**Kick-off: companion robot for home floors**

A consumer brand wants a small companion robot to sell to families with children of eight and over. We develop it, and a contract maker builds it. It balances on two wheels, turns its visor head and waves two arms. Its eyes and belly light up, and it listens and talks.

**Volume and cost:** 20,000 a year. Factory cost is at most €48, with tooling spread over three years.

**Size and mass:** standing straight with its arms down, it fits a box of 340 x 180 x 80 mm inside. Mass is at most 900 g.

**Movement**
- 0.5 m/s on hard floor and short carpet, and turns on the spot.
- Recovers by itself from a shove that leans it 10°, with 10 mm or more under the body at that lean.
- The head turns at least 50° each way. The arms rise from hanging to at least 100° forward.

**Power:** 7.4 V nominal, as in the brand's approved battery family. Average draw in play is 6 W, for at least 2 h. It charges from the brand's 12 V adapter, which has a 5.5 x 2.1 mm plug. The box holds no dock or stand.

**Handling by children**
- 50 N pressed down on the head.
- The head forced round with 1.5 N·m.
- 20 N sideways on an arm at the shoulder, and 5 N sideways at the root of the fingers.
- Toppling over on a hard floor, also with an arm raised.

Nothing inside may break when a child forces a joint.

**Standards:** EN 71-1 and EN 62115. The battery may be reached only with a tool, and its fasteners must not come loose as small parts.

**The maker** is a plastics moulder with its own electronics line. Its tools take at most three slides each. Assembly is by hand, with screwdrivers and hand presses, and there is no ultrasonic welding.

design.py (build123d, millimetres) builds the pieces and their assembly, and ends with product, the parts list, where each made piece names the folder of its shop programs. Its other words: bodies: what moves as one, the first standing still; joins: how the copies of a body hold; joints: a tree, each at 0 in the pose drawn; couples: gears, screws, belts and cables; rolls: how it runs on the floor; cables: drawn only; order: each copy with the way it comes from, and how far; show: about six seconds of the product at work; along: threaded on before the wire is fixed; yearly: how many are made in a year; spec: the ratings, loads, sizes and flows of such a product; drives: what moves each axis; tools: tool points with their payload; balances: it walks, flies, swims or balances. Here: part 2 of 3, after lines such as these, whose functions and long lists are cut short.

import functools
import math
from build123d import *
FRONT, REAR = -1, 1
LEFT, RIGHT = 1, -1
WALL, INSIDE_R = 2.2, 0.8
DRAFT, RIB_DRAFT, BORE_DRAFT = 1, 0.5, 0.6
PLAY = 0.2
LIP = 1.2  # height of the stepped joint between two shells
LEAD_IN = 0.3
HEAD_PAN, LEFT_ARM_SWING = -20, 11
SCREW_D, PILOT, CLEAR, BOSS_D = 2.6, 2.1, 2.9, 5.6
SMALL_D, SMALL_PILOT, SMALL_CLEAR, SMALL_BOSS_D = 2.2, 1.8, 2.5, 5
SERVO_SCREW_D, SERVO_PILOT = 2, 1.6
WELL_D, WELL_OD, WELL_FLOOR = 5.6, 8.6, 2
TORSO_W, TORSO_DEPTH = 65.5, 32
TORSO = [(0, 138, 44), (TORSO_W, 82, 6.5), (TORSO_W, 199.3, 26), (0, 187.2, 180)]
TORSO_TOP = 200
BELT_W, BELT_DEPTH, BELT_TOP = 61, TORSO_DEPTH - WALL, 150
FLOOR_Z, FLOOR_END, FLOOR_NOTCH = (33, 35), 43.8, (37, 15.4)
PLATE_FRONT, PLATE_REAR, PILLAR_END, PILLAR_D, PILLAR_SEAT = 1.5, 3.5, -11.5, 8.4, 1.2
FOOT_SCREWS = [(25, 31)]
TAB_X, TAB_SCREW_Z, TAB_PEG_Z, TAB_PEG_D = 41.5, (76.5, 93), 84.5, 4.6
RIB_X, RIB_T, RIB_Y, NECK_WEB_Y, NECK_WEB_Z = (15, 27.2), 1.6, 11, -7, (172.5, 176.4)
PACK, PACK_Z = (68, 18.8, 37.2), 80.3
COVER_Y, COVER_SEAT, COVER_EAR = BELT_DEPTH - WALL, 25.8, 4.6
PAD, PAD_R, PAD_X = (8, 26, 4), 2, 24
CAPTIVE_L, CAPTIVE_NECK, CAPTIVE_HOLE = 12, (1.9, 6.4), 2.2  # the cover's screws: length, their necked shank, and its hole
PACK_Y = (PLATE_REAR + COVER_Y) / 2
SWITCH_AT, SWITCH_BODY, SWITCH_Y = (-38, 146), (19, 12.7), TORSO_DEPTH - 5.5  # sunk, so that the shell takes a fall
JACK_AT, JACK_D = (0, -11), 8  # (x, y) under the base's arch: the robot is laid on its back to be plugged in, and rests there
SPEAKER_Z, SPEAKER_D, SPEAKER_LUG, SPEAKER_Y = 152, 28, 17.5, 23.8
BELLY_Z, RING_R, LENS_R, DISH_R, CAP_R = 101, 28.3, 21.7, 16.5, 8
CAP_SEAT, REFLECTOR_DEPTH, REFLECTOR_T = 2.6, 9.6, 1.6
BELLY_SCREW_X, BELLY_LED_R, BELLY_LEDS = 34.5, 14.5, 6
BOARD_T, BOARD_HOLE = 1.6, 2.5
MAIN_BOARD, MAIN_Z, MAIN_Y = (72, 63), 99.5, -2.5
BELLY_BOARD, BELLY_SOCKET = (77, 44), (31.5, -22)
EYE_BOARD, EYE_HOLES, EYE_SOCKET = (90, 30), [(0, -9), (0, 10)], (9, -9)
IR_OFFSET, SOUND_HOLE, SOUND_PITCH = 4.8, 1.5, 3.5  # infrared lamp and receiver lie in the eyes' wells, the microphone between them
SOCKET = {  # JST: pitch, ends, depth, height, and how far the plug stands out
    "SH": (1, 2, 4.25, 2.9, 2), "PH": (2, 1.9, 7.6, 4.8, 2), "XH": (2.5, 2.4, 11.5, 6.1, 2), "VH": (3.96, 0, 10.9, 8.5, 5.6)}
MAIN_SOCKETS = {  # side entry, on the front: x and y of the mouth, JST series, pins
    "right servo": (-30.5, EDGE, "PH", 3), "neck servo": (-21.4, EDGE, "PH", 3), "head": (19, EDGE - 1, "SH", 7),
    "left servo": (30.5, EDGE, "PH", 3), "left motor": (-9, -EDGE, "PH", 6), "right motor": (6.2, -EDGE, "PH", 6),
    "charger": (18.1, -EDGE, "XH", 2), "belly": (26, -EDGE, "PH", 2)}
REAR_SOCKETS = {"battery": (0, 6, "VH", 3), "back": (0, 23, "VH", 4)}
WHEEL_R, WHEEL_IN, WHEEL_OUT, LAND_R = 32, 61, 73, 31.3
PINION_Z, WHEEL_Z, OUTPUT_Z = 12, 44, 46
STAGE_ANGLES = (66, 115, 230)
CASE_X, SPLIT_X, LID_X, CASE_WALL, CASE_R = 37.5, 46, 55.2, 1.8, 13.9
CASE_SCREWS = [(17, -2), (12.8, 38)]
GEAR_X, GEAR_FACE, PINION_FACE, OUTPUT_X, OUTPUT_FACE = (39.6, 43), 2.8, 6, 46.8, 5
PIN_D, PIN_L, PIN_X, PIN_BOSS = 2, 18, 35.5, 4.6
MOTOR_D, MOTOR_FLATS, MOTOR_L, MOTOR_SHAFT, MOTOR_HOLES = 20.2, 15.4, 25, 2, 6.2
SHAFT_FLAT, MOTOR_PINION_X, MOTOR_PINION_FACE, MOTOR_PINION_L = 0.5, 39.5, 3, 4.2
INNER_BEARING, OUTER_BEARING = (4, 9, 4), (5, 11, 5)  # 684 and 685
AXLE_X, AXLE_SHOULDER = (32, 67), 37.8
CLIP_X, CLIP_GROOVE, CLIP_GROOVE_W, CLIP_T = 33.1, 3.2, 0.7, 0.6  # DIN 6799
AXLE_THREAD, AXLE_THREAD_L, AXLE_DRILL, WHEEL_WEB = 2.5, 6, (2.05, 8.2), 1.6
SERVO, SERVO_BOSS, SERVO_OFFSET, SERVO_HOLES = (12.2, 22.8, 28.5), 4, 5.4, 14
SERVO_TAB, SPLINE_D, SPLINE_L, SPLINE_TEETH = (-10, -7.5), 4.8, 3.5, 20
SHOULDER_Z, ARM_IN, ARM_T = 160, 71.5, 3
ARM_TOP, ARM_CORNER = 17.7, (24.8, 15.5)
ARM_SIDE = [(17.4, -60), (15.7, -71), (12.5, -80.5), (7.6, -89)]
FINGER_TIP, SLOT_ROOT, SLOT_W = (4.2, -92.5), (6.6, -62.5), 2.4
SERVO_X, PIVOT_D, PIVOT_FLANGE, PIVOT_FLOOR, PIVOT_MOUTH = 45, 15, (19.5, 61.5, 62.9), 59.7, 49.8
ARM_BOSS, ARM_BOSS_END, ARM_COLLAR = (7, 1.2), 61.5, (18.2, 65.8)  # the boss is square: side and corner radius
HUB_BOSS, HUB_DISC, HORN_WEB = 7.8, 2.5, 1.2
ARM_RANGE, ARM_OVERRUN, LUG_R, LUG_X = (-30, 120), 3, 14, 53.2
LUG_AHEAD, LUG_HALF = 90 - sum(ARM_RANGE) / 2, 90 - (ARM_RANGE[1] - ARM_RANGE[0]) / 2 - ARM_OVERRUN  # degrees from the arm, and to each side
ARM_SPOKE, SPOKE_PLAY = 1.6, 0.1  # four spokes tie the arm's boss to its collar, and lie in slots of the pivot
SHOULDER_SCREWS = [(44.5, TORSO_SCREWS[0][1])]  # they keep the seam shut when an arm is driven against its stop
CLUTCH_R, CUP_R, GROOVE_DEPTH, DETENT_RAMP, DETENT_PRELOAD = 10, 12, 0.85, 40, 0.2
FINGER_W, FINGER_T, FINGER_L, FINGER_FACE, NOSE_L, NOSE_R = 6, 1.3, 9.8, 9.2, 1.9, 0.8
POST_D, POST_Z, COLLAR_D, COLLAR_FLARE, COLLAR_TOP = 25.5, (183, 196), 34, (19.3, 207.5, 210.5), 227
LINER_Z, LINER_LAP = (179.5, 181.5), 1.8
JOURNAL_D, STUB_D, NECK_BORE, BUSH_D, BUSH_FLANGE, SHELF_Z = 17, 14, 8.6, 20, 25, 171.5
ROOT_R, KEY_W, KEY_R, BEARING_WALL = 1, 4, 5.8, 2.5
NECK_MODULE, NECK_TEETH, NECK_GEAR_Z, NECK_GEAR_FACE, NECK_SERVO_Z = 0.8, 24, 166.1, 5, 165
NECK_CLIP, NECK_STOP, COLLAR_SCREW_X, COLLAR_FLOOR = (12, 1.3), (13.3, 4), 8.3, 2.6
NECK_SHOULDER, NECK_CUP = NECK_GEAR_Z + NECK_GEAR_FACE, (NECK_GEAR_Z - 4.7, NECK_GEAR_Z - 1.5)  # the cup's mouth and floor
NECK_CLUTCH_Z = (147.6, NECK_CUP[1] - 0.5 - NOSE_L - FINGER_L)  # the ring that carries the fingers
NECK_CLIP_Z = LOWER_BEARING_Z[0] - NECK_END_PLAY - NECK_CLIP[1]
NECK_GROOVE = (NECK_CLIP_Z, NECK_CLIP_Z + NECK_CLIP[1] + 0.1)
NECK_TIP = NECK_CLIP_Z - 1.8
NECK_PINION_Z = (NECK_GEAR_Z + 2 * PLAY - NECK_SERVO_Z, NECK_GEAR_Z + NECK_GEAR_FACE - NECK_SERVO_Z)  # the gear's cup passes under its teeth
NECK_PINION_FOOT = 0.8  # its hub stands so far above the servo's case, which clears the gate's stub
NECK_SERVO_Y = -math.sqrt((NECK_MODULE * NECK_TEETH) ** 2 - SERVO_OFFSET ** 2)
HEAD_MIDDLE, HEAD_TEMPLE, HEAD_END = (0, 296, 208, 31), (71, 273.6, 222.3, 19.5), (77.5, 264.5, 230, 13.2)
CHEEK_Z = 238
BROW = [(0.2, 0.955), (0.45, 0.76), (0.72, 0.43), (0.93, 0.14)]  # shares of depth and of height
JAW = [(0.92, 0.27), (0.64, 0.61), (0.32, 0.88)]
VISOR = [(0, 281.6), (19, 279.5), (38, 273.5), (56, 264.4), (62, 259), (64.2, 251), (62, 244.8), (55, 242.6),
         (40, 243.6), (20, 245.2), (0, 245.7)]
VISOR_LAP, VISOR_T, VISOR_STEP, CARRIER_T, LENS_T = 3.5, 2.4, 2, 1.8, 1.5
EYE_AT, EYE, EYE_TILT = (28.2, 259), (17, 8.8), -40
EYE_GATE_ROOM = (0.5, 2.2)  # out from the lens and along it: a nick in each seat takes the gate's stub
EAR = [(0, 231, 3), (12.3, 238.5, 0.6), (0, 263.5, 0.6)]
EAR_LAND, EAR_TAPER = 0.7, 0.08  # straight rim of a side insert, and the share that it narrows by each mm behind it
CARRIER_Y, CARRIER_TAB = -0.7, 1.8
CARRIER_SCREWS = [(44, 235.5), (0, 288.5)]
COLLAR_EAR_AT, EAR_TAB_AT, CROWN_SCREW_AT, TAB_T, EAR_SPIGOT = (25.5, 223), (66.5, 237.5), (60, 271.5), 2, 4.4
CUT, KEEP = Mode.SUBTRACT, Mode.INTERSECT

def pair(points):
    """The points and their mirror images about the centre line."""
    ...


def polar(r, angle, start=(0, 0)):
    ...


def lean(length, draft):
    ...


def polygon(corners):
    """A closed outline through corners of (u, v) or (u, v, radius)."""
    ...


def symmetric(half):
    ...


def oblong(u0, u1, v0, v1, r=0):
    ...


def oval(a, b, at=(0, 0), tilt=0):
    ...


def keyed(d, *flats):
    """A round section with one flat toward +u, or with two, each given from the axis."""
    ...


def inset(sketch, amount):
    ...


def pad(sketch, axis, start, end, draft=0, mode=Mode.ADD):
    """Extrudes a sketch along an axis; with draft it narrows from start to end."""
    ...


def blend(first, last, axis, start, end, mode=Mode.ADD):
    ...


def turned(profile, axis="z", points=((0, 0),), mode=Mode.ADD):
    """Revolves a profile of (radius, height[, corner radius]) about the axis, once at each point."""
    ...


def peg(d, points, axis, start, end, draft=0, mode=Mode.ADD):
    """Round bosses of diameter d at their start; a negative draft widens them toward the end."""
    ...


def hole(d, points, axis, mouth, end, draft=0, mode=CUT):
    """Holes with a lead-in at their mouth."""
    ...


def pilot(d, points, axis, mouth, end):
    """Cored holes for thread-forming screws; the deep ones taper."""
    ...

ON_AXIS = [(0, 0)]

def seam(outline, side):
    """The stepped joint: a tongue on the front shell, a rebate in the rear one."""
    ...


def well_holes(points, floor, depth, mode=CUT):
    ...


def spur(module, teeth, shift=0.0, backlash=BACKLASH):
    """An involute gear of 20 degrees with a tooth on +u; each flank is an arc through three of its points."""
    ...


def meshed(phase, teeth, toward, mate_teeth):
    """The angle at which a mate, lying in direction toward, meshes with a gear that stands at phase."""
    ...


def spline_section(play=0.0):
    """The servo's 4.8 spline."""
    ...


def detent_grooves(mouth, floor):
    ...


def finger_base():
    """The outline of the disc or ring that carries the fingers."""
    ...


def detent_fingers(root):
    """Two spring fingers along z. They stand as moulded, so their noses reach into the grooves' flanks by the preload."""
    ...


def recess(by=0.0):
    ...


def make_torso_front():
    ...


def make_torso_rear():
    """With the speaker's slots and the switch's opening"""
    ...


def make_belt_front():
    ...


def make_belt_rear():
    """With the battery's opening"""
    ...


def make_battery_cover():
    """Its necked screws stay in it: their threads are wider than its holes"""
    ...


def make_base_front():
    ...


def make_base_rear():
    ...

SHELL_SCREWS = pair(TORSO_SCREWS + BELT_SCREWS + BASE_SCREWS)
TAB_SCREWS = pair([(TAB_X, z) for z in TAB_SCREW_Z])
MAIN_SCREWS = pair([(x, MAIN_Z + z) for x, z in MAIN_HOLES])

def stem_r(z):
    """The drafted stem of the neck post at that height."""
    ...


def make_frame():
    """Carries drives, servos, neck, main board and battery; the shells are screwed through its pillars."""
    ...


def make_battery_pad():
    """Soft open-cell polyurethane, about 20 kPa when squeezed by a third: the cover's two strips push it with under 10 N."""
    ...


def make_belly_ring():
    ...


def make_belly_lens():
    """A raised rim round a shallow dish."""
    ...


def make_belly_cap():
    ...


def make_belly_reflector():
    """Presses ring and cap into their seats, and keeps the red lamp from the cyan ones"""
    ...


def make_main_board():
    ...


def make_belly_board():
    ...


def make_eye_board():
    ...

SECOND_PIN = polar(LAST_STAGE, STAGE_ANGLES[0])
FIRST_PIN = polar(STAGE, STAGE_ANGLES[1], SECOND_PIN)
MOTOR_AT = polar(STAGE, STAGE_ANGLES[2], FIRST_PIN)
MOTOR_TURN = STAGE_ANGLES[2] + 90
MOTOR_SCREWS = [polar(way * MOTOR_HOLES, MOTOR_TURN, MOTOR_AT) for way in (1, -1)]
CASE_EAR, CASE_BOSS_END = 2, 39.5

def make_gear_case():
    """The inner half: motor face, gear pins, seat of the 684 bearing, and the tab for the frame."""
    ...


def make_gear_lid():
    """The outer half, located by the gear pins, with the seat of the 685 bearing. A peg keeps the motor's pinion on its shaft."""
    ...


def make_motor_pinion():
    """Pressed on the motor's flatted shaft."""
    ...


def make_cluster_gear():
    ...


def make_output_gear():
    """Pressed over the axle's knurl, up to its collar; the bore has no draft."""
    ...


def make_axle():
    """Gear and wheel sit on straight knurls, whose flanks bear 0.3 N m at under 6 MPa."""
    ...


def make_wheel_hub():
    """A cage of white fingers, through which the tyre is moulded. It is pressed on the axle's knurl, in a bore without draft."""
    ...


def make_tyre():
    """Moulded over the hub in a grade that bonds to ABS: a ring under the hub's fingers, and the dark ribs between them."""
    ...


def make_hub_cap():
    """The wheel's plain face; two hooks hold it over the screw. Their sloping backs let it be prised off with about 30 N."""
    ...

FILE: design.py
# ---------------------------------------------------------------- arms

def arm_square(play=0.0):
    half, r = ARM_BOSS[0] / 2 + play, ARM_BOSS[1]
    return oblong(-half, half, -half, half, r)


def arm_spokes(end, play=0.0, mode=Mode.ADD):
    """They carry the torque of a fall on the raised arm"""
    reach, half = (PIVOT_D + ARM_COLLAR[0]) / 4, ARM_SPOKE / 2 + play
    for turn in (0, 90):
        pad(Rot(0, 0, turn) * oblong(-reach, reach, -half, half), "z", ARM_IN, end, RIB_DRAFT, mode)


def make_arm():
    """A tapered blade with three fingers; one piece serves both sides. Its collar passes side knocks to the torso."""
    (root_y, root_z), (tip_y, tip_z), (collar, rim) = SLOT_ROOT, FINGER_TIP, ARM_COLLAR
    with BuildSketch() as blade:
        with BuildLine():
            ThreePointArc((-ARM_CORNER[0], ARM_CORNER[1]), (0, ARM_TOP), ARM_CORNER)
            ThreePointArc((-tip_y, tip_z + 0.6), (0, tip_z), (tip_y, tip_z + 0.6))
            for way in (1, -1):
                side = [(way * y, z) for y, z in (ARM_CORNER, *ARM_SIDE)]
                edge = Line(side[0], side[1])
                Spline(side[1:], tangents=[edge % 1, (-way * 0.6, -0.8)])
                Polyline(side[-1], *[(way * y, z) for y, z in ((tip_y + SLOT_W, ARM_SIDE[-1][1]), (root_y + SLOT_W / 2, root_z),
                                                               (root_y - SLOT_W / 2, root_z), (tip_y, tip_z + 0.6))])
        make_face()
        fillet([v for v in blade.vertices() if v.Y > 0], 1)
    with BuildPart() as arm:
        pad(blade.sketch, "z", ARM_IN, ARM_IN + ARM_T)
        chamfer(arm.faces().sort_by(Axis.Z)[-1].edges(), 0.4)
        pad(arm_square(), "z", ARM_IN, ARM_BOSS_END, RIB_DRAFT)
        turned([(PIVOT_D / 2, ARM_IN), (collar / 2 + 0.1, ARM_IN), (collar / 2, rim), (PIVOT_D / 2 + 0.1, rim)])
        arm_spokes(rim + PLAY)
        pilot(PILOT, ON_AXIS, "z", ARM_BOSS_END, ARM_IN + 0.5)
    return arm.part


def make_arm_pivot():
    """Runs in the torso's side wall and, with its cup, in the bulkhead, so that the servo bears no side load. Its lug points ahead of
    the arm and meets the stops just outside the range: after a slip, one sweep clicks the clutch home"""
    flange, inner, outer = PIVOT_FLANGE
    bore, cup, lug = CLUTCH_R + lean(PIVOT_FLOOR - PIVOT_MOUTH, BORE_DRAFT), CUP_R + lean(inner - PIVOT_MOUTH, BORE_DRAFT), 270 - LUG_AHEAD
    with BuildPart() as pivot:
        pad(polygon([polar(r, lug + way * LUG_HALF) for r, way in ((CUP_R - 1, -1), (LUG_R, -1), (LUG_R, 1), (CUP_R - 1, 1))]),
            "z", inner, LUG_X, RIB_DRAFT)
        turned([(0, PIVOT_FLOOR), (CLUTCH_R, PIVOT_FLOOR), (bore, PIVOT_MOUTH + LEAD_IN), (bore + LEAD_IN, PIVOT_MOUTH), (CUP_R, PIVOT_MOUTH),
                (cup, inner), (flange / 2, inner), (flange / 2, outer), (PIVOT_D / 2 + 0.05, outer), (PIVOT_D / 2 - 0.05, ARM_IN - 0.1),
                (0, ARM_IN - 0.1)])
        detent_grooves(PIVOT_MOUTH, PIVOT_FLOOR)
        pad(arm_square(0.05), "z", ARM_IN, ARM_BOSS_END, RIB_DRAFT, CUT)
        arm_spokes(ARM_COLLAR[1], SPOKE_PLAY, CUT)
        peg(CLEAR, ON_AXIS, "z", PIVOT_FLOOR, ARM_BOSS_END, mode=CUT)
    return pivot.part


def make_clutch_hub():
    """On the servo's spline; its two spring fingers turn the arm's pivot"""
    foot, web = SERVO_X + PLAY, SERVO_X + SPLINE_L
    with BuildPart() as hub:
        pad(finger_base(), "z", foot + HUB_DISC, foot)
        peg(HUB_BOSS, ON_AXIS, "z", foot + HUB_DISC, web + HORN_WEB, DRAFT)
        detent_fingers(foot + HUB_DISC)
        pad(spline_section(0.02), "z", SERVO_X, web, mode=CUT)
        peg(2.2, ON_AXIS, "z", web, web + HORN_WEB, mode=CUT)
    return hub.part


# ---------------------------------------------------------------- neck

def make_recess_liner():
    """The grey trough round the neck; its rim lies under the torso's top, and ribs under it straddle the frame."""
    with BuildPart() as liner:
        pad(recess(LINER_LAP), "z", LINER_Z[0], TORSO_TOP, 2 * DRAFT)
        pad(inset(symmetric(TORSO), WALL + 0.7), "y", -TORSO_DEPTH, TORSO_DEPTH, mode=KEEP)
        pad(recess(-0.4), "z", LINER_Z[1], TORSO_TOP, -2 * DRAFT, CUT)
        for way in (LEFT, RIGHT):
            for y in (PLATE_FRONT - 1.5, PLATE_REAR + 0.1):
                pad(oblong(way * 13.5, way * 17.5, y, y + 1.4), "z", LINER_Z[0], LINER_Z[0] - 2)
        hole(BUSH_D + 0.5, ON_AXIS, "z", LINER_Z[1], LINER_Z[0])
    return liner.part


def make_neck_bush():
    """Its flange holds the liner down and is the head's thrust washer; post and clip keep it in"""
    bore, outside = JOURNAL_D / 2 + 0.1, BUSH_D / 2 + 0.04
    low, high = outside - lean(LINER_Z[0] - SHELF_Z, BORE_DRAFT), outside + lean(LINER_Z[1] - LINER_Z[0], BORE_DRAFT)
    with BuildPart() as bush:
        turned([(bore - lean(POST_Z[0] - SHELF_Z, BORE_DRAFT), SHELF_Z), (low - LEAD_IN, SHELF_Z), (low, SHELF_Z + LEAD_IN), (high, LINER_Z[1]),
                (BUSH_FLANGE / 2, LINER_Z[1]), (BUSH_FLANGE / 2, POST_Z[0]), (bore + ROOT_R / 2, POST_Z[0]), (bore, POST_Z[0] - ROOT_R / 2)])
    return bush.part


def keyways(play=0.0):
    """Down both sides of the post's stem, for the keys of the neck's clutch"""
    return [oblong(way * (KEY_R + play), way * STUB_D, play - KEY_W / 2, KEY_W / 2 - play) for way in (LEFT, RIGHT)]


def stem_keyways():
    """They run on up behind the clutch's fingers, which need that room to spring back when it slips"""
    for keyway in keyways(lean(NECK_CUP[1] - NECK_CLUTCH_Z[1], BORE_DRAFT)):
        pad(keyway, "z", NECK_CUP[1], NECK_TIP, -BORE_DRAFT, CUT)


def make_neck_post():
    """Hollow, for the head's lead. It runs in damping grease in the bush and, some 30 lower, in the frame, with the gear between them."""
    (foot, top), outer, bore, journal, (low, high) = POST_Z, POST_D / 2, NECK_BORE / 2, JOURNAL_D / 2, NECK_GROOVE
    tip, shoulder, groove, screws = NECK_TIP, NECK_SHOULDER, NECK_CLIP[0] / 2, pair([(COLLAR_SCREW_X, 0)])
    with BuildPart() as post:
        turned([(bore + lean(shoulder - tip, BORE_DRAFT), tip), (stem_r(tip) - 0.5, tip), (stem_r(tip), tip + 0.5), (stem_r(low), low), (groove, low),
                (groove, high), (stem_r(high), high), (stem_r(shoulder), shoulder), (journal - lean(foot - shoulder, BORE_DRAFT), shoulder),
                (journal, foot, ROOT_R), (outer - 0.1, foot), (outer + 0.1, top), (outer - WALL + 0.1, top), (outer - WALL - 0.1, foot + WALL),
                (bore + 1.1, foot + WALL), (bore + 0.95, shoulder + 4), (bore, shoulder)])
        stem_keyways()
        peg(SMALL_BOSS_D, screws, "z", top + 1, foot + WALL, -DRAFT)
        pilot(SMALL_PILOT, screws, "z", top + 1, foot + WALL)
    return post.part


def make_neck_gear():
    """Free on the post; the cup under its teeth turns the neck's clutch"""
    mouth, floor = (z - NECK_GEAR_Z for z in NECK_CUP)
    with BuildPart() as gear:
        pad(spur(NECK_MODULE, NECK_TEETH, backlash=0.08), "z", 0, NECK_GEAR_FACE)
        turned([(0, floor), (CLUTCH_R, floor), (CLUTCH_R + 0.03, mouth + LEAD_IN), (CLUTCH_R + LEAD_IN, mouth), (CUP_R - 0.05, mouth), (CUP_R, 0), (0, 0)])
        detent_grooves(mouth, floor)
        hole(STUB_D + 0.15, ON_AXIS, "z", NECK_GEAR_FACE, floor, BORE_DRAFT)
    return gear.part


def make_neck_clutch():
    """Keyed to the post. Two staves carry the gear, and two spring fingers lie in its cup. The lug meets the frame 64 degrees to
    each side, so a forced head spares servo and lead, and one sweep clicks it home"""
    (low, high), stave = NECK_CLUTCH_Z, FINGER_FACE - PLAY
    with BuildPart() as bore:
        hole(2 * stem_r(high) + 0.1, ON_AXIS, "z", high, low, BORE_DRAFT, Mode.ADD)
        for key in keyways(0.03):
            pad(key, "z", low, high, RIB_DRAFT, CUT)
    with BuildPart() as clutch:
        pad(finger_base(), "z", high, low, RIB_DRAFT)
        pad(oblong(-NECK_STOP[1] / 2, NECK_STOP[1] / 2, STUB_D / 2, NECK_STOP[0], 0.5), "z", high, low, RIB_DRAFT)
        for way in (FRONT, REAR):
            pad(oblong(-FINGER_W / 2, FINGER_W / 2, way * (stave - RIB_T), way * stave), "z", high, NECK_CUP[1], RIB_DRAFT)
        detent_fingers(high)
        add(bore.part, mode=CUT)
    return clutch.part


def make_neck_pinion():
    """z is measured from the foot of the servo's spline"""
    low, high = NECK_PINION_Z
    with BuildPart() as pinion:
        pad(spur(NECK_MODULE, NECK_TEETH, backlash=0.08), "z", low, high)
        turned([(4.2, low), (4.4, SPLINE_L - 0.6), (6.8, SPLINE_L - 0.6), (7, low)], mode=CUT)
        peg(13.8, ON_AXIS, "z", high, SPLINE_L + HORN_WEB, 5, CUT)
        peg(8.2, ON_AXIS, "z", NECK_PINION_FOOT, low)
        pad(spline_section(0.02), "z", 0, SPLINE_L, mode=CUT)
        peg(2.2, ON_AXIS, "z", SPLINE_L, high, mode=CUT)
    return pinion.part


def make_neck_collar():
    """Screwed to the post; the head shells clamp its two ears."""
    foot, outer, (flare, low, high) = POST_Z[1], COLLAR_D / 2, COLLAR_FLARE
    screws, (ear_x, ear_z) = pair([(COLLAR_SCREW_X, 0)]), COLLAR_EAR_AT
    with BuildPart() as collar:
        turned([(NECK_BORE / 2, foot), (outer - 0.1, foot, 4), (outer + 0.1, low, 2), (flare - 0.25, high, 1), (flare, COLLAR_TOP),
                (flare - 1.8, COLLAR_TOP), (flare - 2.1, high + 0.6), (outer - 1.9, low + 0.8), (outer - 2.1, foot + COLLAR_FLOOR, 2),
                (NECK_BORE / 2, foot + COLLAR_FLOOR)])
        for way in (LEFT, RIGHT):
            pad(oblong(way * (flare - 1), way * (ear_x + 4), -TAB_T / 2 - 0.03, TAB_T / 2 + 0.03), "z", COLLAR_TOP, ear_z - 8, RIB_DRAFT)
        peg(CLEAR, pair([COLLAR_EAR_AT]), "y", -2, 2, mode=CUT)
        hole(SMALL_BOSS_D + PLAY, screws, "z", foot, foot + 1)
        peg(SMALL_CLEAR, screws, "z", foot, foot + COLLAR_FLOOR, mode=CUT)
    return collar.part


# ---------------------------------------------------------------- head

def head_section(x, crown, chin, depth, side):
    """Half a section: a narrow crown, a face that leans back, the cheek, and the chin that slopes to the neck."""
    places = [(0, crown), *((a * depth, CHEEK_Z + b * (crown - CHEEK_Z)) for a, b in BROW), (depth, CHEEK_Z),
              *((a * depth, CHEEK_Z + b * (chin - CHEEK_Z)) for a, b in JAW), (0, chin)]
    points = [Vector(x - lean(y, DRAFT) * x / HEAD_END[0], side * y, z) for y, z in places]
    steps, run = [0, 0.06, 0.2, 0.41, 0.59, 0.68, 0.77, 0.85, 0.93, 1], sum(math.dist(p, q) for p, q in zip(places, places[1:]))
    skew = -lean(1, DRAFT) * x / HEAD_END[0]
    ways = [Vector(skew, side, -0.06) * run, Vector(-skew, -side, -0.12) * run * 1.1]
    return Edge.make_spline(points, ways, parameters=steps, scale=False)


@functools.cache
def head_body(side, wall=0.0):
    """One half of the head as a solid, or with wall the room inside it."""
    middle, temple = ((x, crown - wall * (1.1 + 0.002 * x), chin + wall * 1.1, depth - wall * 1.1) for x, crown, chin, depth in (HEAD_MIDDLE, HEAD_TEMPLE))
    end = [v + way * wall for v, way in zip(HEAD_END, (-1, -0.35, 0.35, -0.35))]
    # Crown, chin and face arch from temple to temple, and roll over from there into the flat ends
    arch = [(temple[0] * k / 2, *(a + (b - a) * (k / 2) ** 2 for a, b in zip(middle[1:], temple[1:]))) for k in range(-2, 3)]
    reach, roll = end[0] - temple[0], []
    for k in range(5):
        along, down = math.sin(0.35 * k) / math.sin(1.4), (1 - math.cos(0.35 * k)) / (1 - math.cos(1.4))
        falls = [2 * (b - a) * reach / temple[0] for a, b in zip(middle[1:], temple[1:])]
        roll.append((temple[0] + reach * along, *(a + f * along + (b - a - f) * down for a, b, f in zip(temple[1:], end[1:], falls))))
    sections = [[Wire([head_section(*row, side)]) for row in rows] for rows in (arch, roll, [(-x, *rest) for x, *rest in roll])]
    skin = [Shell.make_loft(wires).face() for wires in sections]
    rims = [wires[-1].edge() for wires in sections[1:]]
    chords = [Edge.make_line(rim @ 0, rim @ 1) for rim in rims]
    seams = [edge for face in skin for edge in face.edges() if abs((edge @ 0.5).Y) < 1e-3]
    solid = Solid(Shell([*skin, Face(Wire([*seams, *chords])), *(Face(Wire([rim, chord])) for rim, chord in zip(rims, chords))]))
    return solid if solid.volume > 0 else solid.fix()


def head_outline(wall):
    """The head's outline at the seam."""
    face = head_body(FRONT, wall).faces().filter_by(GeomType.PLANE).sort_by(SortBy.AREA)[-1]
    return Sketch([Plane.XZ.to_local_coords(face)])


def behind_face(depth, mode):
    """All that lies so far behind the inside of the face."""
    return add(Pos(0, depth, 0) * head_body(FRONT, WALL), mode=mode)


def visor_outline(by=0.0):
    points = [Vector(p) for p in VISOR + [(-x, z) for x, z in reversed(VISOR) if x]]
    ways = [(points[(k + 1) % len(points)] - p).normalized() + (p - points[k - 1]).normalized() for k, p in enumerate(points)]
    with BuildSketch() as sketch:
        with BuildLine():
            Spline([p + Vector(-w.Y, w.X).normalized() * by for p, w in zip(points, ways)], periodic=True)
        make_face()
    return sketch.sketch


def eye_outline(way, by=0.0):
    return oval(EYE[0] + by, EYE[1] + by, (way * EYE_AT[0], EYE_AT[1]), way * EYE_TILT)


def eye_tip():
    """The left eye's outermost point, where it is gated."""
    (long, short), (cos, sin) = EYE, polar(1, EYE_TILT)
    reach = math.hypot(long * cos, short * sin)
    return EYE_AT[0] + reach, EYE_AT[1] + (long ** 2 - short ** 2) * sin * cos / reach


HEAD_TABS = pair([COLLAR_EAR_AT, EAR_TAB_AT])
CROWN_SEAT, FACE_Y = 1.5, -35


def kite(depth):
    """A side insert's outline so far behind its rim."""
    share, widest = 1 - EAR_TAPER * depth, EAR[1][1]
    return symmetric([(y * share, widest + (z - widest) * share, r) for y, z, r in EAR])


def head_openings(mode=CUT):
    """For the neck, and the bevelled seats of the two side inserts."""
    rim, depth = HEAD_END[0] - EAR_LAND, WALL + 1
    wide, narrow = (inset(kite(behind), -0.1) for behind in (0, depth))
    peg(2 * COLLAR_FLARE[0] + 0.4, ON_AXIS, "z", POST_Z[1], COLLAR_TOP + 1, mode=mode)
    for way in (LEFT, RIGHT):
        pad(wide, "x", way * rim, way * (rim + 20), mode=mode)
        blend(wide, narrow, "x", way * rim, way * (rim - depth), mode)


def make_head_front():
    carrier_seat = CARRIER_Y - CARRIER_TAB
    with BuildPart() as bosses:
        peg(BOSS_D, HEAD_TABS, "y", -TAB_T / 2, FACE_Y, -RIB_DRAFT)
        peg(BOSS_D, pair([CROWN_SCREW_AT]), "y", 0, FACE_Y, -RIB_DRAFT)
        peg(SMALL_BOSS_D, pair(CARRIER_SCREWS), "y", carrier_seat, FACE_Y, -RIB_DRAFT)
        add(head_body(FRONT, WALL / 2), mode=KEEP)
    with BuildPart() as shell:
        add(head_body(FRONT))
        add(head_body(FRONT, WALL), mode=CUT)
        add(bosses.part)
        peg(BOSS_D, pair([CROWN_SCREW_AT]), "y", 0, CROWN_SEAT)
        # Spigots hold the side inserts until the head is closed
        peg(EAR_SPIGOT, pair([EAR_TAB_AT]), "y", -TAB_T / 2, TAB_T / 2 - PLAY, 2 * DRAFT)
        peg(CLEAR - 0.1, pair([EAR_TAB_AT]), "y", -TAB_T / 2, TAB_T / 2, mode=CUT)
        seam(head_outline, FRONT)
        for way in (LEFT, RIGHT):
            pad(oblong(0, 2 * LIP, EAR[0][1], EAR[2][1]), "x", way * (HEAD_END[0] - 2 * WALL), way * HEAD_END[0], mode=CUT)
        head_openings()
        blend(visor_outline(), visor_outline(0.4), "y", 0, FACE_Y, CUT)
        pilot(PILOT, HEAD_TABS, "y", -TAB_T / 2, -15.5)
        pilot(PILOT, pair([CROWN_SCREW_AT]), "y", CROWN_SEAT, -6)
        pilot(SMALL_PILOT, pair(CARRIER_SCREWS[:1]), "y", carrier_seat, -21)
        pilot(SMALL_PILOT, CARRIER_SCREWS[1:], "y", carrier_seat, -7.9)
    return shell.part


def make_head_rear():
    with BuildPart() as tubes:
        peg(WELL_OD, HEAD_TABS, "y", TAB_T / 2, -FACE_Y, -RIB_DRAFT)
        peg(WELL_OD, pair([CROWN_SCREW_AT]), "y", CROWN_SEAT, -FACE_Y, -RIB_DRAFT)
        add(head_body(REAR, WALL / 2), mode=KEEP)
    with BuildPart() as shell:
        add(head_body(REAR))
        add(head_body(REAR, WALL), mode=CUT)
        add(tubes.part)
        seam(head_outline, REAR)
        head_openings()
        for points, floor in ((HEAD_TABS, TAB_T / 2), (pair([CROWN_SCREW_AT]), CROWN_SEAT)):
            well_holes(points, floor, -FACE_Y)
            peg(CLEAR, points, "y", floor, floor + WELL_FLOOR, mode=CUT)
        peg(SOUND_HOLE, pair([(0, EYE_AT[1]), (SOUND_PITCH, EYE_AT[1])]), "y", 0, -FACE_Y, mode=CUT)  # behind the microphone
    return shell.part


def make_visor():
    """Flush with the face; its flange lies behind the window's edge. Pane, step and flange are of one thickness."""
    with BuildPart() as flange:
        pad(visor_outline(VISOR_LAP), "y", CARRIER_Y, FACE_Y)
        behind_face(0.04, KEEP)
    with BuildPart() as hollow:
        blend(visor_outline(-VISOR_STEP), visor_outline(-VISOR_STEP - 0.6), "y", CARRIER_Y, FACE_Y)
        behind_face(-PLAY, KEEP)
    with BuildPart() as visor:
        blend(visor_outline(-0.05), visor_outline(-0.45), "y", CARRIER_Y, FACE_Y)
        add(head_body(FRONT), mode=KEEP)
        add(flange.part)
        behind_face(VISOR_T, CUT)
        add(hollow.part, mode=CUT)
    return visor.part


def make_eye_carrier():
    """The grey mask behind the visor, with a light well for each eye; the lenses are bonded into its seats before it goes in."""
    out, along = EYE_GATE_ROOM
    with BuildPart() as hollow:
        blend(visor_outline(VISOR_LAP - 1.6), visor_outline(VISOR_LAP - 2.1), "y", CARRIER_Y, FACE_Y)
        behind_face(VISOR_T + CARRIER_T, KEEP)
        for way in (LEFT, RIGHT):
            blend(eye_outline(way, 0.8), eye_outline(way, 1.2), "y", CARRIER_Y, FACE_Y, CUT)
        peg(SMALL_BOSS_D, [(x, EYE_AT[1] + z) for x, z in EYE_HOLES], "y", CARRIER_Y, FACE_Y, -RIB_DRAFT, CUT)
    with BuildPart() as seats:
        for way in (LEFT, RIGHT):
            pad(eye_outline(way, 0.15), "y", CARRIER_Y, FACE_Y)
        for x, z in pair([eye_tip()]):
            pad(oblong(x - out, x + out, z - along / 2, z + along / 2, LEAD_IN), "y", CARRIER_Y, FACE_Y)
        behind_face(VISOR_T + LENS_T, CUT)
    with BuildPart() as carrier:
        blend(visor_outline(VISOR_LAP), visor_outline(VISOR_LAP - 0.4), "y", CARRIER_Y, FACE_Y)
        behind_face(VISOR_T + 0.02, KEEP)
        for x, z in pair(CARRIER_SCREWS):
            way = math.copysign(1, EYE_AT[1] - z)
            pad(oblong(x - 3, x + 3, z - 3 * way, z + 7 * way, 2.5), "y", CARRIER_Y, CARRIER_Y - CARRIER_TAB)
        add(hollow.part, mode=CUT)
        add(seats.part, mode=CUT)
        for way in (LEFT, RIGHT):
            blend(eye_outline(way, -0.6), eye_outline(way, -1), "y", CARRIER_Y, FACE_Y, CUT)
        peg(SMALL_CLEAR, pair(CARRIER_SCREWS), "y", CARRIER_Y, CARRIER_Y - CARRIER_TAB, mode=CUT)
        for (x, z), depth in zip(EYE_HOLES, (-18, -10)):
            pilot(SMALL_PILOT, [(x, EYE_AT[1] + z)], "y", CARRIER_Y, depth)
    return carrier.part


def make_left_eye():
    with BuildPart() as lens:
        pad(eye_outline(LEFT), "y", CARRIER_Y, FACE_Y)
        behind_face(VISOR_T + 0.02, KEEP)
        behind_face(VISOR_T + LENS_T, CUT)
    return lens.part


def make_right_eye():
    with BuildPart() as lens:
        add(mirror(make_left_eye(), Plane.YZ, mode=Mode.PRIVATE))
    return lens.part


def make_side_insert():
    """The dark kite at each end of the head. The shells clamp its tab, and its bevel bears on them when it is pushed."""
    (tab_x, tab_z), face = EAR_TAB_AT, HEAD_END[0]
    with BuildPart() as insert:
        pad(kite(0), "x", face - EAR_LAND, face)
        blend(kite(0), kite(WALL - EAR_LAND), "x", face - EAR_LAND, face - WALL)
        pad(oblong(-TAB_T / 2 - 0.07, TAB_T / 2 + 0.07, tab_z - 3.8, tab_z + 3.8), "x", face - WALL, tab_x - 3.8, RIB_DRAFT)
        peg(EAR_SPIGOT + 0.1, [EAR_TAB_AT], "y", -2, 2, mode=CUT)
    return insert.part


# ---------------------------------------------------------------- bought parts

def make_tapping_screw(d, length):
    with BuildPart() as screw:
        head, high = 0.95 * d, 0.83 * d
        turned([(0, -length), (0.1 * d, -length), (d / 2, 0.8 * d - length), (d / 2, 0), (head, 0), (head, 0.48 * high),
                (0.66 * head, high), (0, high)])
        for turn in (0, 90):
            pad(Rot(0, 0, turn) * oblong(-0.45 * d, 0.45 * d, -0.25, 0.25), "z", 0.45 * high, high, mode=CUT)
    return screw.part


def make_captive_screw():
    with BuildPart() as screw:
        add(make_tapping_screw(SCREW_D, CAPTIVE_L))
        turned([(CAPTIVE_NECK[0] / 2, 0), (SCREW_D, 0), (SCREW_D, -CAPTIVE_NECK[1]), (CAPTIVE_NECK[0] / 2, -CAPTIVE_NECK[1])], mode=CUT)
    return screw.part


def make_pan_screw(d, length):
    with BuildPart() as screw:
        turned([(0, -length), (0.38 * d, -length), (d / 2, 0.12 * d - length), (d / 2, 0), (d, 0), (d, 0.36 * d), (0.6 * d, 0.8 * d), (0, 0.8 * d)])
        for turn in (0, 90):
            pad(Rot(0, 0, turn) * oblong(-0.45 * d, 0.45 * d, -0.25, 0.25), "z", 0.36 * d, 0.8 * d, mode=CUT)
    return screw.part


def make_ring(bore, outside, width):
    with BuildPart() as ring:
        turned([(bore / 2, 0), (outside / 2, 0), (outside / 2, width), (bore / 2, width)])
    return ring.part


def make_e_clip(groove, outside, thick):
    """DIN 6799; it opens toward +x."""
    with BuildPart() as clip:
        add(make_ring(groove, outside, thick))
        pad(oblong(0, outside, -0.425 * groove, 0.425 * groove), "z", 0, thick, mode=CUT)
    return clip.part


def make_gear_pin():
    with BuildPart() as pin:
        turned([(0, 0), (PIN_D / 2 - 0.2, 0), (PIN_D / 2, 0.2), (PIN_D / 2, PIN_L - 0.2), (PIN_D / 2 - 0.2, PIN_L), (0, PIN_L)])
    return pin.part


def make_motor():
    """130 size, with two M2 holes in its face and the encoder's board and socket behind."""
    with BuildPart() as motor:
        pad(Rot(0, 0, 90) * keyed(MOTOR_D, MOTOR_FLATS / 2, MOTOR_FLATS / 2), "z", -MOTOR_L, 0)
        peg(6, ON_AXIS, "z", 0, 1.6)
        peg(MOTOR_D - 1, ON_AXIS, "z", -MOTOR_L - 1.2, -MOTOR_L)
        pad(oblong(-9, -5.5, -4, 4), "z", -MOTOR_L - 5.5, -MOTOR_L - 1.2)
        peg(MOTOR_SHAFT + 0.05, ON_AXIS, "z", -MOTOR_L - 2, 2, mode=CUT)
        peg(2, pair([(MOTOR_HOLES, 0)]), "z", -3.5, 0, mode=CUT)
    return motor.part


def make_motor_rotor():
    """A D-cut shaft of 2 x 1.5, with the encoder's magnet on its rear end."""
    with BuildPart() as rotor:
        peg(MOTOR_SHAFT, ON_AXIS, "z", -MOTOR_L - 5.5, 6)
        pad(oblong(SHAFT_FLAT, MOTOR_SHAFT, -MOTOR_SHAFT, MOTOR_SHAFT), "z", MOTOR_PINION_X - CASE_X, 6, mode=CUT)
        peg(9, ON_AXIS, "z", -MOTOR_L - 4.5, -MOTOR_L - 1.4)
    return rotor.part


def make_servo():
    (thick, long, high), middle = SERVO, -SERVO_OFFSET
    with BuildPart() as servo:
        pad(oblong(-thick / 2, thick / 2, middle - long / 2, middle + long / 2, 0.8), "z", -high, -SERVO_BOSS)
        pad(oblong(-thick / 2, thick / 2, middle - 16.1, middle + 16.1, 1), "z", *SERVO_TAB)
        peg(11.6, ON_AXIS, "z", -SERVO_BOSS, 0)
        peg(5.5, [(0, -6)], "z", -SERVO_BOSS, 0)
        peg(SERVO_SCREW_D + PLAY, [(0, middle + way * SERVO_HOLES) for way in (1, -1)], "z", *SERVO_TAB, mode=CUT)
        peg(SPLINE_D + 0.05, ON_AXIS, "z", -SERVO_BOSS, 0, mode=CUT)
        peg(8.1, ON_AXIS, "z", -SERVO_BOSS - 0.05, -1.95, mode=CUT)
    return servo.part


def make_servo_output():
    with BuildPart() as output:
        peg(SPLINE_D, ON_AXIS, "z", -SERVO_BOSS, 0)
        peg(8, ON_AXIS, "z", -SERVO_BOSS, -2)
        pad(spline_section(), "z", 0, SPLINE_L)
        peg(2, ON_AXIS, "z", -1.5, SPLINE_L, mode=CUT)
    return output.part


def make_battery():
    with BuildPart() as pack:
        pad(oblong(-PACK[1] / 2, PACK[1] / 2, -PACK[2] / 2, PACK[2] / 2, 9), "x", -PACK[0] / 2, PACK[0] / 2)
    return pack.part


def make_speaker():
    """Its rim lies on z = 0, the magnet behind it."""
    seat = SPEAKER_Y + 1 - BELT_DEPTH
    with BuildPart() as speaker:
        turned([(0, -1), (SPEAKER_D / 2 - 2, 0), (SPEAKER_D / 2, 0), (SPEAKER_D / 2, seat - 1), (7, seat - 1), (7, seat - 3), (0, seat - 3)])
        pad(oblong(-SPEAKER_LUG - 3, SPEAKER_LUG + 3, -3, 3, 2.5), "z", seat - 1, seat)
        peg(SMALL_CLEAR, pair([(SPEAKER_LUG, 0)]), "z", seat - 1, seat, mode=CUT)
    return speaker.part


def make_switch():
    """A snap-in rocker for a 19.2 x 12.9 opening."""
    w, h = SWITCH_BODY[0] / 2, SWITCH_BODY[1] / 2
    with BuildPart() as switch:
        pad(oblong(-w, w, -h, h), "z", -11, 0)
        pad(oblong(-w - 1, w + 1, -7.5, 7.5), "z", 0, 2)
        pad(oblong(-3.9, 3.9, -2.4, 2.4), "z", -17.1, -11)
        pad(polygon([(-8.3, 2), (8.3, 2), (8.3, 5.1), (0, 3.1), (-8.3, 3.1)]), "y", -5, 5)
        for way in (1, -1):
            pad(polygon([(way * w, -WALL), (way * (w + 0.5), -WALL), (way * w, -WALL - 3)]), "y", -2.5, 2.5)
    return switch.part


def make_jack():
    with BuildPart() as jack:
        turned([(0, -13), (3.25, -13), (3.25, -8), (JACK_D / 2, -8), (JACK_D / 2, 0), (5, 0), (5, 2), (2.85, 2), (2.85, -7), (1, -7), (1, 0), (0, 0)])
    return jack.part

def make_jack_nut():
    with BuildPart() as nut:
        with BuildSketch():
            RegularPolygon(6.5, 6, major_radius=False)
            Circle(JACK_D / 2, mode=CUT)
        extrude(amount=4)
    return nut.part


def make_socket(series, pins):
    """A keyed JST socket whose mouth is on y = 0 and faces +y."""
    pitch, ends, depth, high, plug_out = SOCKET[series]
    w = (pitch * pins + ends) / 2
    with BuildPart() as socket:
        pad(oblong(-w, w, -depth, 0), "z", 0, high)
        pad(oblong(-w + 0.3, w - 0.3, 0, plug_out), "z", 0.5, high - 0.5)
    return socket.part


# ---------------------------------------------------------------- where the pieces stand

SIDES = {"left": LEFT, "right": RIGHT}
HERE = Location()
HEAD = Rot(0, 0, HEAD_PAN)
DRIVES = [Rot(0, 0, turn) * Pos(0, 0, WHEEL_R) * Plane.YZ.location for turn in (0, 180)]
SHOULDERS = [Rot(0, 0, turn) * Pos(0, 0, SHOULDER_Z) * Plane.YZ.location for turn in (0, 180)]
ARMS = [SHOULDERS[0] * Rot(0, 0, -LEFT_ARM_SWING), SHOULDERS[1]]
PIVOTS = [ARMS[0], ARMS[1] * Rot(0, 0, 2 * LUG_AHEAD)]  # one piece serves both sides: on the right it sits a quarter turn on
MOTORS = [drive * Pos(*MOTOR_AT, CASE_X) * Rot(0, 0, MOTOR_TURN) for drive in DRIVES]
NECK_SERVO = Pos(SERVO_OFFSET, NECK_SERVO_Y, NECK_SERVO_Z) * Rot(0, 0, -90)
SERVOS = [*(shoulder * Pos(0, 0, SERVO_X) for shoulder in SHOULDERS), NECK_SERVO]
# Angles at which the teeth mesh, from the output gear back to the motor
SECOND_PHASE = meshed(0, OUTPUT_Z, STAGE_ANGLES[0], PINION_Z)
FIRST_PHASE = meshed(SECOND_PHASE, WHEEL_Z, STAGE_ANGLES[1], PINION_Z)
MOTOR_PHASE = meshed(FIRST_PHASE, WHEEL_Z, STAGE_ANGLES[2], PINION_Z)
NECK_PHASE = meshed(HEAD_PAN, NECK_TEETH, math.degrees(math.atan2(NECK_SERVO_Y, SERVO_OFFSET)), NECK_TEETH)
ROTORS = [drive * Pos(*MOTOR_AT, CASE_X) * Rot(0, 0, MOTOR_PHASE) for drive in DRIVES]
OUTPUTS = [*(arm * Pos(0, 0, SERVO_X) for arm in ARMS), Pos(SERVO_OFFSET, NECK_SERVO_Y, NECK_SERVO_Z) * Rot(0, 0, NECK_PHASE)]


def facing(side, x, y, z):
    """A place whose z axis points to the front or to the rear."""
    return Pos(x, y, z) * Rot(-90 * side, 0, 0)


BELLY = facing(REAR, 0, -BELT_DEPTH, BELLY_Z)
BELLY_BACK = REFLECTOR_DEPTH + REFLECTOR_T + BOARD_T - BELT_DEPTH
BELLY_PCB = facing(FRONT, 0, BELLY_BACK, BELLY_Z)
MAIN_PCB = facing(FRONT, 0, MAIN_Y, MAIN_Z)
EYE_PCB = HEAD * facing(FRONT, 0, CARRIER_Y + BOARD_T, EYE_AT[1])
SOCKETS = {name: ((series, pins), MAIN_PCB * Pos(x, y, BOARD_T) * Rot(0, 0, 180 * (y < 0))) for name, (x, y, series, pins) in MAIN_SOCKETS.items()}
SOCKETS.update({name: ((series, pins), MAIN_PCB * Pos(x, y) * Rot(-90, 0, 0) * Pos(0, SOCKET[series][2], -SOCKET[series][3] / 2))
                for name, (x, y, series, pins) in REAR_SOCKETS.items()})
SOCKETS["belly board"] = (("PH", 2), BELLY_PCB * Pos(*BELLY_SOCKET, BOARD_T) * Rot(0, 0, 180))
SOCKETS["eye board"] = (("SH", 7), EYE_PCB * Pos(*EYE_SOCKET, 0) * Rot(180, 0, 0))


def sockets(*kind):
    return [place for its_kind, place in SOCKETS.values() if its_kind == kind]


def socket_copy(name):
    kind = SOCKETS[name][0]
    return f"Socket {kind[0]}{kind[1]}-{[n for n in SOCKETS if SOCKETS[n][0] == kind].index(name) + 1}"


if __name__ == "__main__":
    gear_case, gear_lid, cluster_gear, output_gear = make_gear_case(), make_gear_lid(), make_cluster_gear(), make_output_gear()
    motor, rotor, motor_pinion, gear_pin, axle = make_motor(), make_motor_rotor(), make_motor_pinion(), make_gear_pin(), make_axle()
    wheel_hub, tyre, hub_cap, side_insert, battery_pad = make_wheel_hub(), make_tyre(), make_hub_cap(), make_side_insert(), make_battery_pad()
    servo, servo_output, clutch_hub, arm_pivot, arm = make_servo(), make_servo_output(), make_clutch_hub(), make_arm_pivot(), make_arm()
    cover_screw, axle_clip = make_captive_screw(), make_e_clip(CLIP_GROOVE, 7, CLIP_T)
    race_684, shell_684 = make_ring(INNER_BEARING[0], 5.6, INNER_BEARING[2]), make_ring(5.7, *INNER_BEARING[1:])
    race_685, shell_685 = make_ring(OUTER_BEARING[0], 6.9, OUTER_BEARING[2]), make_ring(7, *OUTER_BEARING[1:])
    long_screw, screw, short_screw = (make_tapping_screw(SCREW_D, length) for length in (25, 10, 8))
    small_screw, lamp_screw, servo_screw = (make_tapping_screw(*size) for size in ((SMALL_D, 6.5), (SMALL_D, 9.5), (SERVO_SCREW_D, 8)))
    m2_screw, horn_screw, wheel_screw = make_pan_screw(2, 4), make_pan_screw(2, 5), make_pan_screw(AXLE_THREAD, 6)
    ph2, ph3, ph6, sh7, xh2, vh3, vh4 = (make_socket(*kind) for kind in (("PH", 2), ("PH", 3), ("PH", 6), ("SH", 7), ("XH", 2), ("VH", 3), ("VH", 4)))
    inner_seat, pins = AXLE_SHOULDER - INNER_BEARING[2], (FIRST_PIN, SECOND_PIN)

    assembly = Compound(children=[
        HERE * make_frame(),  # Frame-1
        HERE * make_torso_front(),  # Torso front-1
        HERE * make_torso_rear(),  # Torso rear-1
        HERE * make_belt_front(),  # Belt front-1
        HERE * make_belt_rear(),  # Belt rear-1
        HERE * make_base_front(),  # Base front-1
        HERE * make_base_rear(),  # Base rear-1
        *[facing(REAR, x, PLATE_REAR + WELL_FLOOR, z) * long_screw for x, z in SHELL_SCREWS + pair(SHOULDER_SCREWS)],  # Shell screw
        *[facing(REAR, x, WELL_FLOOR, z) * screw for x, z in pair(FOOT_SCREWS)],  # Foot screw
        HERE * make_recess_liner(),  # Recess liner-1
        BELLY * make_belly_ring(),  # Belly ring-1
        BELLY * make_belly_lens(),  # Belly lens-1
        BELLY * make_belly_cap(),  # Belly cap-1
        BELLY * make_belly_reflector(),  # Belly reflector-1
        BELLY_PCB * make_belly_board(),  # Belly board-1
        *[facing(REAR, x, BELLY_BACK, z) * lamp_screw for x, z in pair([(BELLY_SCREW_X, BELLY_Z)])],  # Belly screw
        MAIN_PCB * make_main_board(),  # Main board-1
        *[facing(FRONT, x, MAIN_Y - BOARD_T, z) * small_screw for x, z in MAIN_SCREWS],  # Board screw
        *[place * ph2 for place in sockets("PH", 2)],  # Socket PH2
        *[place * ph3 for place in sockets("PH", 3)],  # Socket PH3
        *[place * ph6 for place in sockets("PH", 6)],  # Socket PH6
        *[place * xh2 for place in sockets("XH", 2)],  # Socket XH2
        *[place * sh7 for place in sockets("SH", 7)],  # Socket SH7
        *[place * vh3 for place in sockets("VH", 3)],  # Socket VH3
        *[place * vh4 for place in sockets("VH", 4)],  # Socket VH4
        Pos(0, PACK_Y, PACK_Z) * make_battery(),  # Battery-1
        *[facing(side, x, y, PACK_Z) * battery_pad for side, y in ((REAR, PLATE_REAR), (FRONT, COVER_Y)) for x in (PAD_X, -PAD_X)],  # Battery pad
        HERE * make_battery_cover(),  # Battery cover-1
        *[facing(REAR, x, COVER_Y - 0.2, z) * cover_screw for x, z in pair([(TAB_X, TAB_PEG_Z)])],  # Cover screw
        facing(REAR, 0, BELT_DEPTH, SPEAKER_Z) * make_speaker(),  # Speaker-1
        *[facing(FRONT, x, SPEAKER_Y, z) * small_screw for x, z in pair([(SPEAKER_LUG, SPEAKER_Z)])],  # Speaker screw
        facing(REAR, SWITCH_AT[0], SWITCH_Y, SWITCH_AT[1]) * make_switch(),  # Main switch-1
        Pos(*JACK_AT, FLOOR_Z[0]) * Rot(180, 0, 0) * make_jack(),  # Charging socket-1
        Pos(*JACK_AT, FLOOR_Z[1]) * make_jack_nut(),  # Socket nut-1

        *[drive * gear_case for drive in DRIVES],  # Gear case
        *[drive * gear_lid for drive in DRIVES],  # Gear lid
        *[drive * Pos(*at, SPLIT_X + CASE_EAR) * small_screw for drive in DRIVES for at in pair(CASE_SCREWS)],  # Case screw
        *[facing(FRONT, x, -PLATE_FRONT, z) * screw for x, z in TAB_SCREWS],  # Drive screw
        *[place * motor for place in MOTORS],  # Motor
        *[place * rotor for place in ROTORS],  # Motor rotor
        *[drive * Pos(*at, CASE_X + CASE_WALL) * m2_screw for drive in DRIVES for at in MOTOR_SCREWS],  # Motor screw
        *[place * Pos(0, 0, MOTOR_PINION_X - CASE_X) * motor_pinion for place in ROTORS],  # Motor pinion
        *[drive * Pos(*at, PIN_X) * gear_pin for drive in DRIVES for at in pins],  # Gear pin
        *[drive * Pos(*at, x) * Rot(0, 0, phase) * cluster_gear
          for drive in DRIVES for at, x, phase in zip(pins, GEAR_X, (FIRST_PHASE, SECOND_PHASE))],  # Cluster gear
        *[drive * Pos(0, 0, OUTPUT_X) * output_gear for drive in DRIVES],  # Output gear
        *[drive * axle for drive in DRIVES],  # Axle
        *[drive * Pos(0, 0, CLIP_X + 0.05) * Rot(0, 0, -90) * axle_clip for drive in DRIVES],  # Axle clip
        *[drive * Pos(0, 0, inner_seat) * shell_684 for drive in DRIVES],  # Inner bearing
        *[drive * Pos(0, 0, inner_seat) * race_684 for drive in DRIVES],  # Inner bearing race
        *[drive * Pos(0, 0, LID_X) * shell_685 for drive in DRIVES],  # Outer bearing
        *[drive * Pos(0, 0, LID_X) * race_685 for drive in DRIVES],  # Outer bearing race
        *[drive * wheel_hub for drive in DRIVES],  # Wheel hub
        *[drive * tyre for drive in DRIVES],  # Tyre
        *[drive * hub_cap for drive in DRIVES],  # Hub cap
        *[drive * Pos(0, 0, AXLE_X[1] + WHEEL_WEB) * wheel_screw for drive in DRIVES],  # Wheel screw

        *[place * servo for place in SERVOS],  # Servo
        *[place * servo_output for place in OUTPUTS],  # Servo output
        *[place * Pos(0, way * SERVO_HOLES - SERVO_OFFSET, SERVO_TAB[1]) * servo_screw for place in SERVOS for way in (1, -1)],  # Servo screw
        *[place * Pos(0, 0, SPLINE_L + HORN_WEB) * horn_screw for place in OUTPUTS],  # Horn screw
        *[place * clutch_hub for place in PIVOTS],  # Clutch hub
        *[place * arm_pivot for place in PIVOTS],  # Arm pivot
        *[place * arm for place in ARMS],  # Arm
        *[place * Pos(0, 0, PIVOT_FLOOR) * Rot(180, 0, 0) * screw for place in ARMS],  # Arm screw

        HERE * make_neck_bush(),  # Neck bush-1
        HEAD * make_neck_post(),  # Neck post-1
        HEAD * Pos(0, 0, NECK_GEAR_Z) * make_neck_gear(),  # Neck gear-1
        HEAD * make_neck_clutch(),  # Neck clutch-1
        Pos(0, 0, NECK_CLIP_Z) * Rot(0, 0, -90) * make_e_clip(NECK_CLIP[0], 23, NECK_CLIP[1]),  # Neck clip-1
        OUTPUTS[2] * make_neck_pinion(),  # Neck pinion-1
        HEAD * make_neck_collar(),  # Neck collar-1
        *[HEAD * Pos(x, y, POST_Z[1] + COLLAR_FLOOR) * lamp_screw for x, y in pair([(COLLAR_SCREW_X, 0)])],  # Collar screw
        HEAD * make_head_front(),  # Head front-1
        HEAD * make_head_rear(),  # Head rear-1
        *[HEAD * facing(REAR, x, TAB_T / 2 + WELL_FLOOR, z) * screw for x, z in HEAD_TABS],  # Head screw
        *[HEAD * facing(REAR, x, CROWN_SEAT + WELL_FLOOR, z) * short_screw for x, z in pair([CROWN_SCREW_AT])],  # Crown screw
        *[HEAD * Rot(0, 0, turn) * side_insert for turn in (0, 180)],  # Side insert
        HEAD * make_visor(),  # Visor-1
        HEAD * make_left_eye(),  # Left eye-1
        HEAD * make_right_eye(),  # Right eye-1
        HEAD * make_eye_carrier(),  # Eye carrier-1
        *[HEAD * facing(REAR, x, CARRIER_Y, z) * small_screw for x, z in pair(CARRIER_SCREWS)],  # Carrier screw
        EYE_PCB * make_eye_board(),  # Eye board-1
        *[HEAD * facing(REAR, x, CARRIER_Y + BOARD_T, EYE_AT[1] + z) * small_screw for x, z in EYE_HOLES],  # Eye board screw
    ])


# ---------------------------------------------------------------- the product

def copies(name, *numbers):
    return [f"{name}-{n}" for n in numbers]


def spot(place, *point):
    return [round(v, 2) for v in (place * Pos(*point)).position]


def put(names, way=None, travel=40):
    return {"put": [names] if isinstance(names, str) else names, **({"from": way, "travel": travel} if way else {})}


UP, DOWN, AHEAD, BEHIND = [0, 0, 1], [0, 0, -1], [0, -1, 0], [0, 1, 0]
HEAD_BEHIND, HEAD_AHEAD = spot(HEAD, 0, 1, 0), spot(HEAD, 0, -1, 0)
WHITE, IVORY, MINT, CHARCOAL, GREY, BLACK = (f"#{c} plastic" for c in ("fafaf8", "e8e5de", "c3e3e1", "565553", "8e8e8e", "262626"))
MADE = {
    "Frame": ("PA6-GF30", BLACK), "Torso front": ("PC-ABS", MINT), "Torso rear": ("PC-ABS", MINT),
    "Belt front": ("ABS", CHARCOAL), "Belt rear": ("ABS", CHARCOAL), "Battery cover": ("ABS", CHARCOAL),
    "Base front": ("PC-ABS", MINT), "Base rear": ("PC-ABS", MINT), "Battery pad": ("foam", "dark grey foam"),
    "Recess liner": ("ABS", "#c4c4c6 plastic"),
    "Belly ring": ("PC", "#45f0f0 plastic"), "Belly lens": ("PC", "#b4f6f6 plastic"), "Belly cap": ("PC", "#f00808 plastic"),
    "Belly reflector": ("ABS", WHITE), "Main board": ("FR4", "green"), "Belly board": ("FR4", "white"), "Eye board": ("FR4", "white"),
    "Gear case": ("PA6-GF30", BLACK), "Gear lid": ("PA6-GF30", BLACK), "Motor pinion": ("PA6", IVORY),
    "Cluster gear": ("acetal (POM)", WHITE), "Output gear": ("PA6", IVORY), "Axle": ("stainless steel 303", "steel"),
    "Wheel hub": ("ABS", IVORY), "Tyre": ("TPE", "#606060 rubber"), "Hub cap": ("ABS", IVORY),
    "Arm": ("ABS", IVORY), "Arm pivot": ("PA6", IVORY), "Clutch hub": ("acetal (POM)", WHITE), "Neck clutch": ("acetal (POM)", WHITE),
    "Neck bush": ("PA6", GREY), "Neck post": ("acetal (POM)", "#7c7c7c plastic"), "Neck gear": ("PA6", IVORY),
    "Neck pinion": ("acetal (POM)", WHITE), "Neck collar": ("ABS", GREY),
    "Head front": ("PC-ABS", WHITE), "Head rear": ("PC-ABS", WHITE), "Side insert": ("ABS", "#444447 plastic"),
    "Visor": ("PC", "clear"), "Left eye": ("PC", "#d2505c plastic"), "Right eye": ("PC", "#d2505c plastic"),
    "Eye carrier": ("ABS", "#b4b4b7 plastic")}
FASTENERS = {
    "TAPPING 2.6x25": ["Shell screw"], "TAPPING 2.6x10": ["Foot screw", "Drive screw", "Arm screw", "Head screw"],
    "TAPPING 2.6x8": ["Crown screw"], "TAPPING 2.2x9.5": ["Belly screw", "Collar screw"], "TAPPING 2x8": ["Servo screw"],
    "TAPPING 2.2x6.5": ["Board screw", "Case screw", "Speaker screw", "Carrier screw", "Eye board screw"],
    "ISO7045 M2x4": ["Motor screw"], "ISO7045 M2x5": ["Horn screw"], "ISO7045 M2.5x6": ["Wheel screw"], "ISO4035 M8x1": ["Socket nut"],
    "ISO2338 2x18": ["Gear pin"], "DIN6799 3.2": ["Axle clip"], "DIN6799 12": ["Neck clip"],
    "BEARING 684": ["Inner bearing", "Inner bearing race"], "BEARING 685": ["Outer bearing", "Outer bearing race"]}
MOTOR_NAME = "brushed DC motor FF-130 7.4 V 3 W, 12500 rpm, 8 mNm at 1.4 A stall, with D-cut shaft and Hall encoder"
SERVO_NAME = "metal-geared micro servo MG90S 5 V, 0.19 Nm, with potentiometer"

CLUTCH_SLIP = 0.12  # N m: the most that a servo passes to its joint


def tapped(d, pitch, at, mouth, end):
    return {"male": False, "d": d, "pitch": pitch, "from": [*at, mouth], "to": [*at, end]}


pieces = {name: {"folder": name.lower().replace(" ", "_"), "material": material, "finish": finish} for name, (material, finish) in MADE.items()}
pieces["Axle"]["threads"] = [tapped(AXLE_THREAD, 0.45, (0, 0), AXLE_X[1], AXLE_X[1] - AXLE_THREAD_L)]
pieces.update({name: {"bought": standard} for standard, names in FASTENERS.items() for name in names})
for name in ("Clutch hub", "Neck clutch"):
    pieces[name]["flexible"] = True
ENTRY = {"SH": "SH 1 A side-entry", "PH": "PH 2 A side-entry", "XH": "XH 3 A side-entry", "VH": "VH 10 A top-entry"}
pieces.update({f"Socket {series}{pins}": {"bought": f"JST {ENTRY[series]} connector, {pins}-pin, with keyed plug",
                                         "material": "PA6", "finish": WHITE, "grams": round(0.15 * SOCKET[series][0] * pins, 1)}
               for (series, pins), _ in SOCKETS.values()})
pieces.update({
    "Motor": {"bought": MOTOR_NAME, "material": "steel", "finish": "zinc steel", "grams": 26,
              "threads": [tapped(2, 0.4, at, 0, -3.5) for at in pair([(MOTOR_HOLES, 0)])]},
    "Motor rotor": {"bought": MOTOR_NAME, "material": "steel", "finish": "steel", "grams": 2},
    "Servo": {"bought": SERVO_NAME, "material": "ABS", "finish": BLACK, "grams": 12.4},
    "Servo output": {"bought": SERVO_NAME, "material": "brass", "finish": "brass", "grams": 1, "threads": [tapped(2, 0.4, (0, 0), SPLINE_L, -1.5)]},
    "Battery": {"bought": "lithium-ion battery pack 2S 18650 7.4 V 2200 mAh with protection circuit, cell balancer and thermistor",
                "finish": "#2a62c8 plastic", "grams": 98},
    "Cover screw": {"bought": "captive thread-forming pan-head screw 2.6 x 12, shank necked to 1.9", "material": "steel", "finish": "zinc steel",
                    "threads": [{"male": True, "d": SCREW_D, "pitch": -1.17, "from": [0, 0, -CAPTIVE_NECK[1]], "to": [0, 0, -CAPTIVE_L]}]},
    "Speaker": {"bought": "speaker 28 mm 8 ohm 1 W with lugs", "material": "steel", "finish": BLACK, "grams": 7},
    "Main switch": {"bought": "SWITCH rocker", "finish": BLACK},
    "Charging socket": {"bought": "JACK 5.5x2.1", "finish": BLACK}})

bodies, joints, couples, drives, order = {"body": ["Frame-1"]}, [], [], [], []
joins = [["Neck bush-1", "Frame-1", "press"], ["Main switch-1", "Torso rear-1", "snap"],
         *([f"Battery pad-{n}", "Frame-1" if n < 3 else "Battery cover-1", "glue"] for n in (1, 2, 3, 4)),
         ["Left eye-1", "Eye carrier-1", "glue"], ["Right eye-1", "Eye carrier-1", "glue"],
         *([socket_copy(name), "Main board-1", "solder"] for name in [*MAIN_SOCKETS, *REAR_SOCKETS]),
         [socket_copy("belly board"), "Belly board-1", "solder"], [socket_copy("eye board"), "Eye board-1", "solder"]]


def hinge(name, at, axis, members, limits=None):
    bodies[name] = members
    joints.append({"name": name, "type": "hinge", "on": "body", "moves": name, "at": at, "axis": axis, **({"range": limits} if limits else {})})
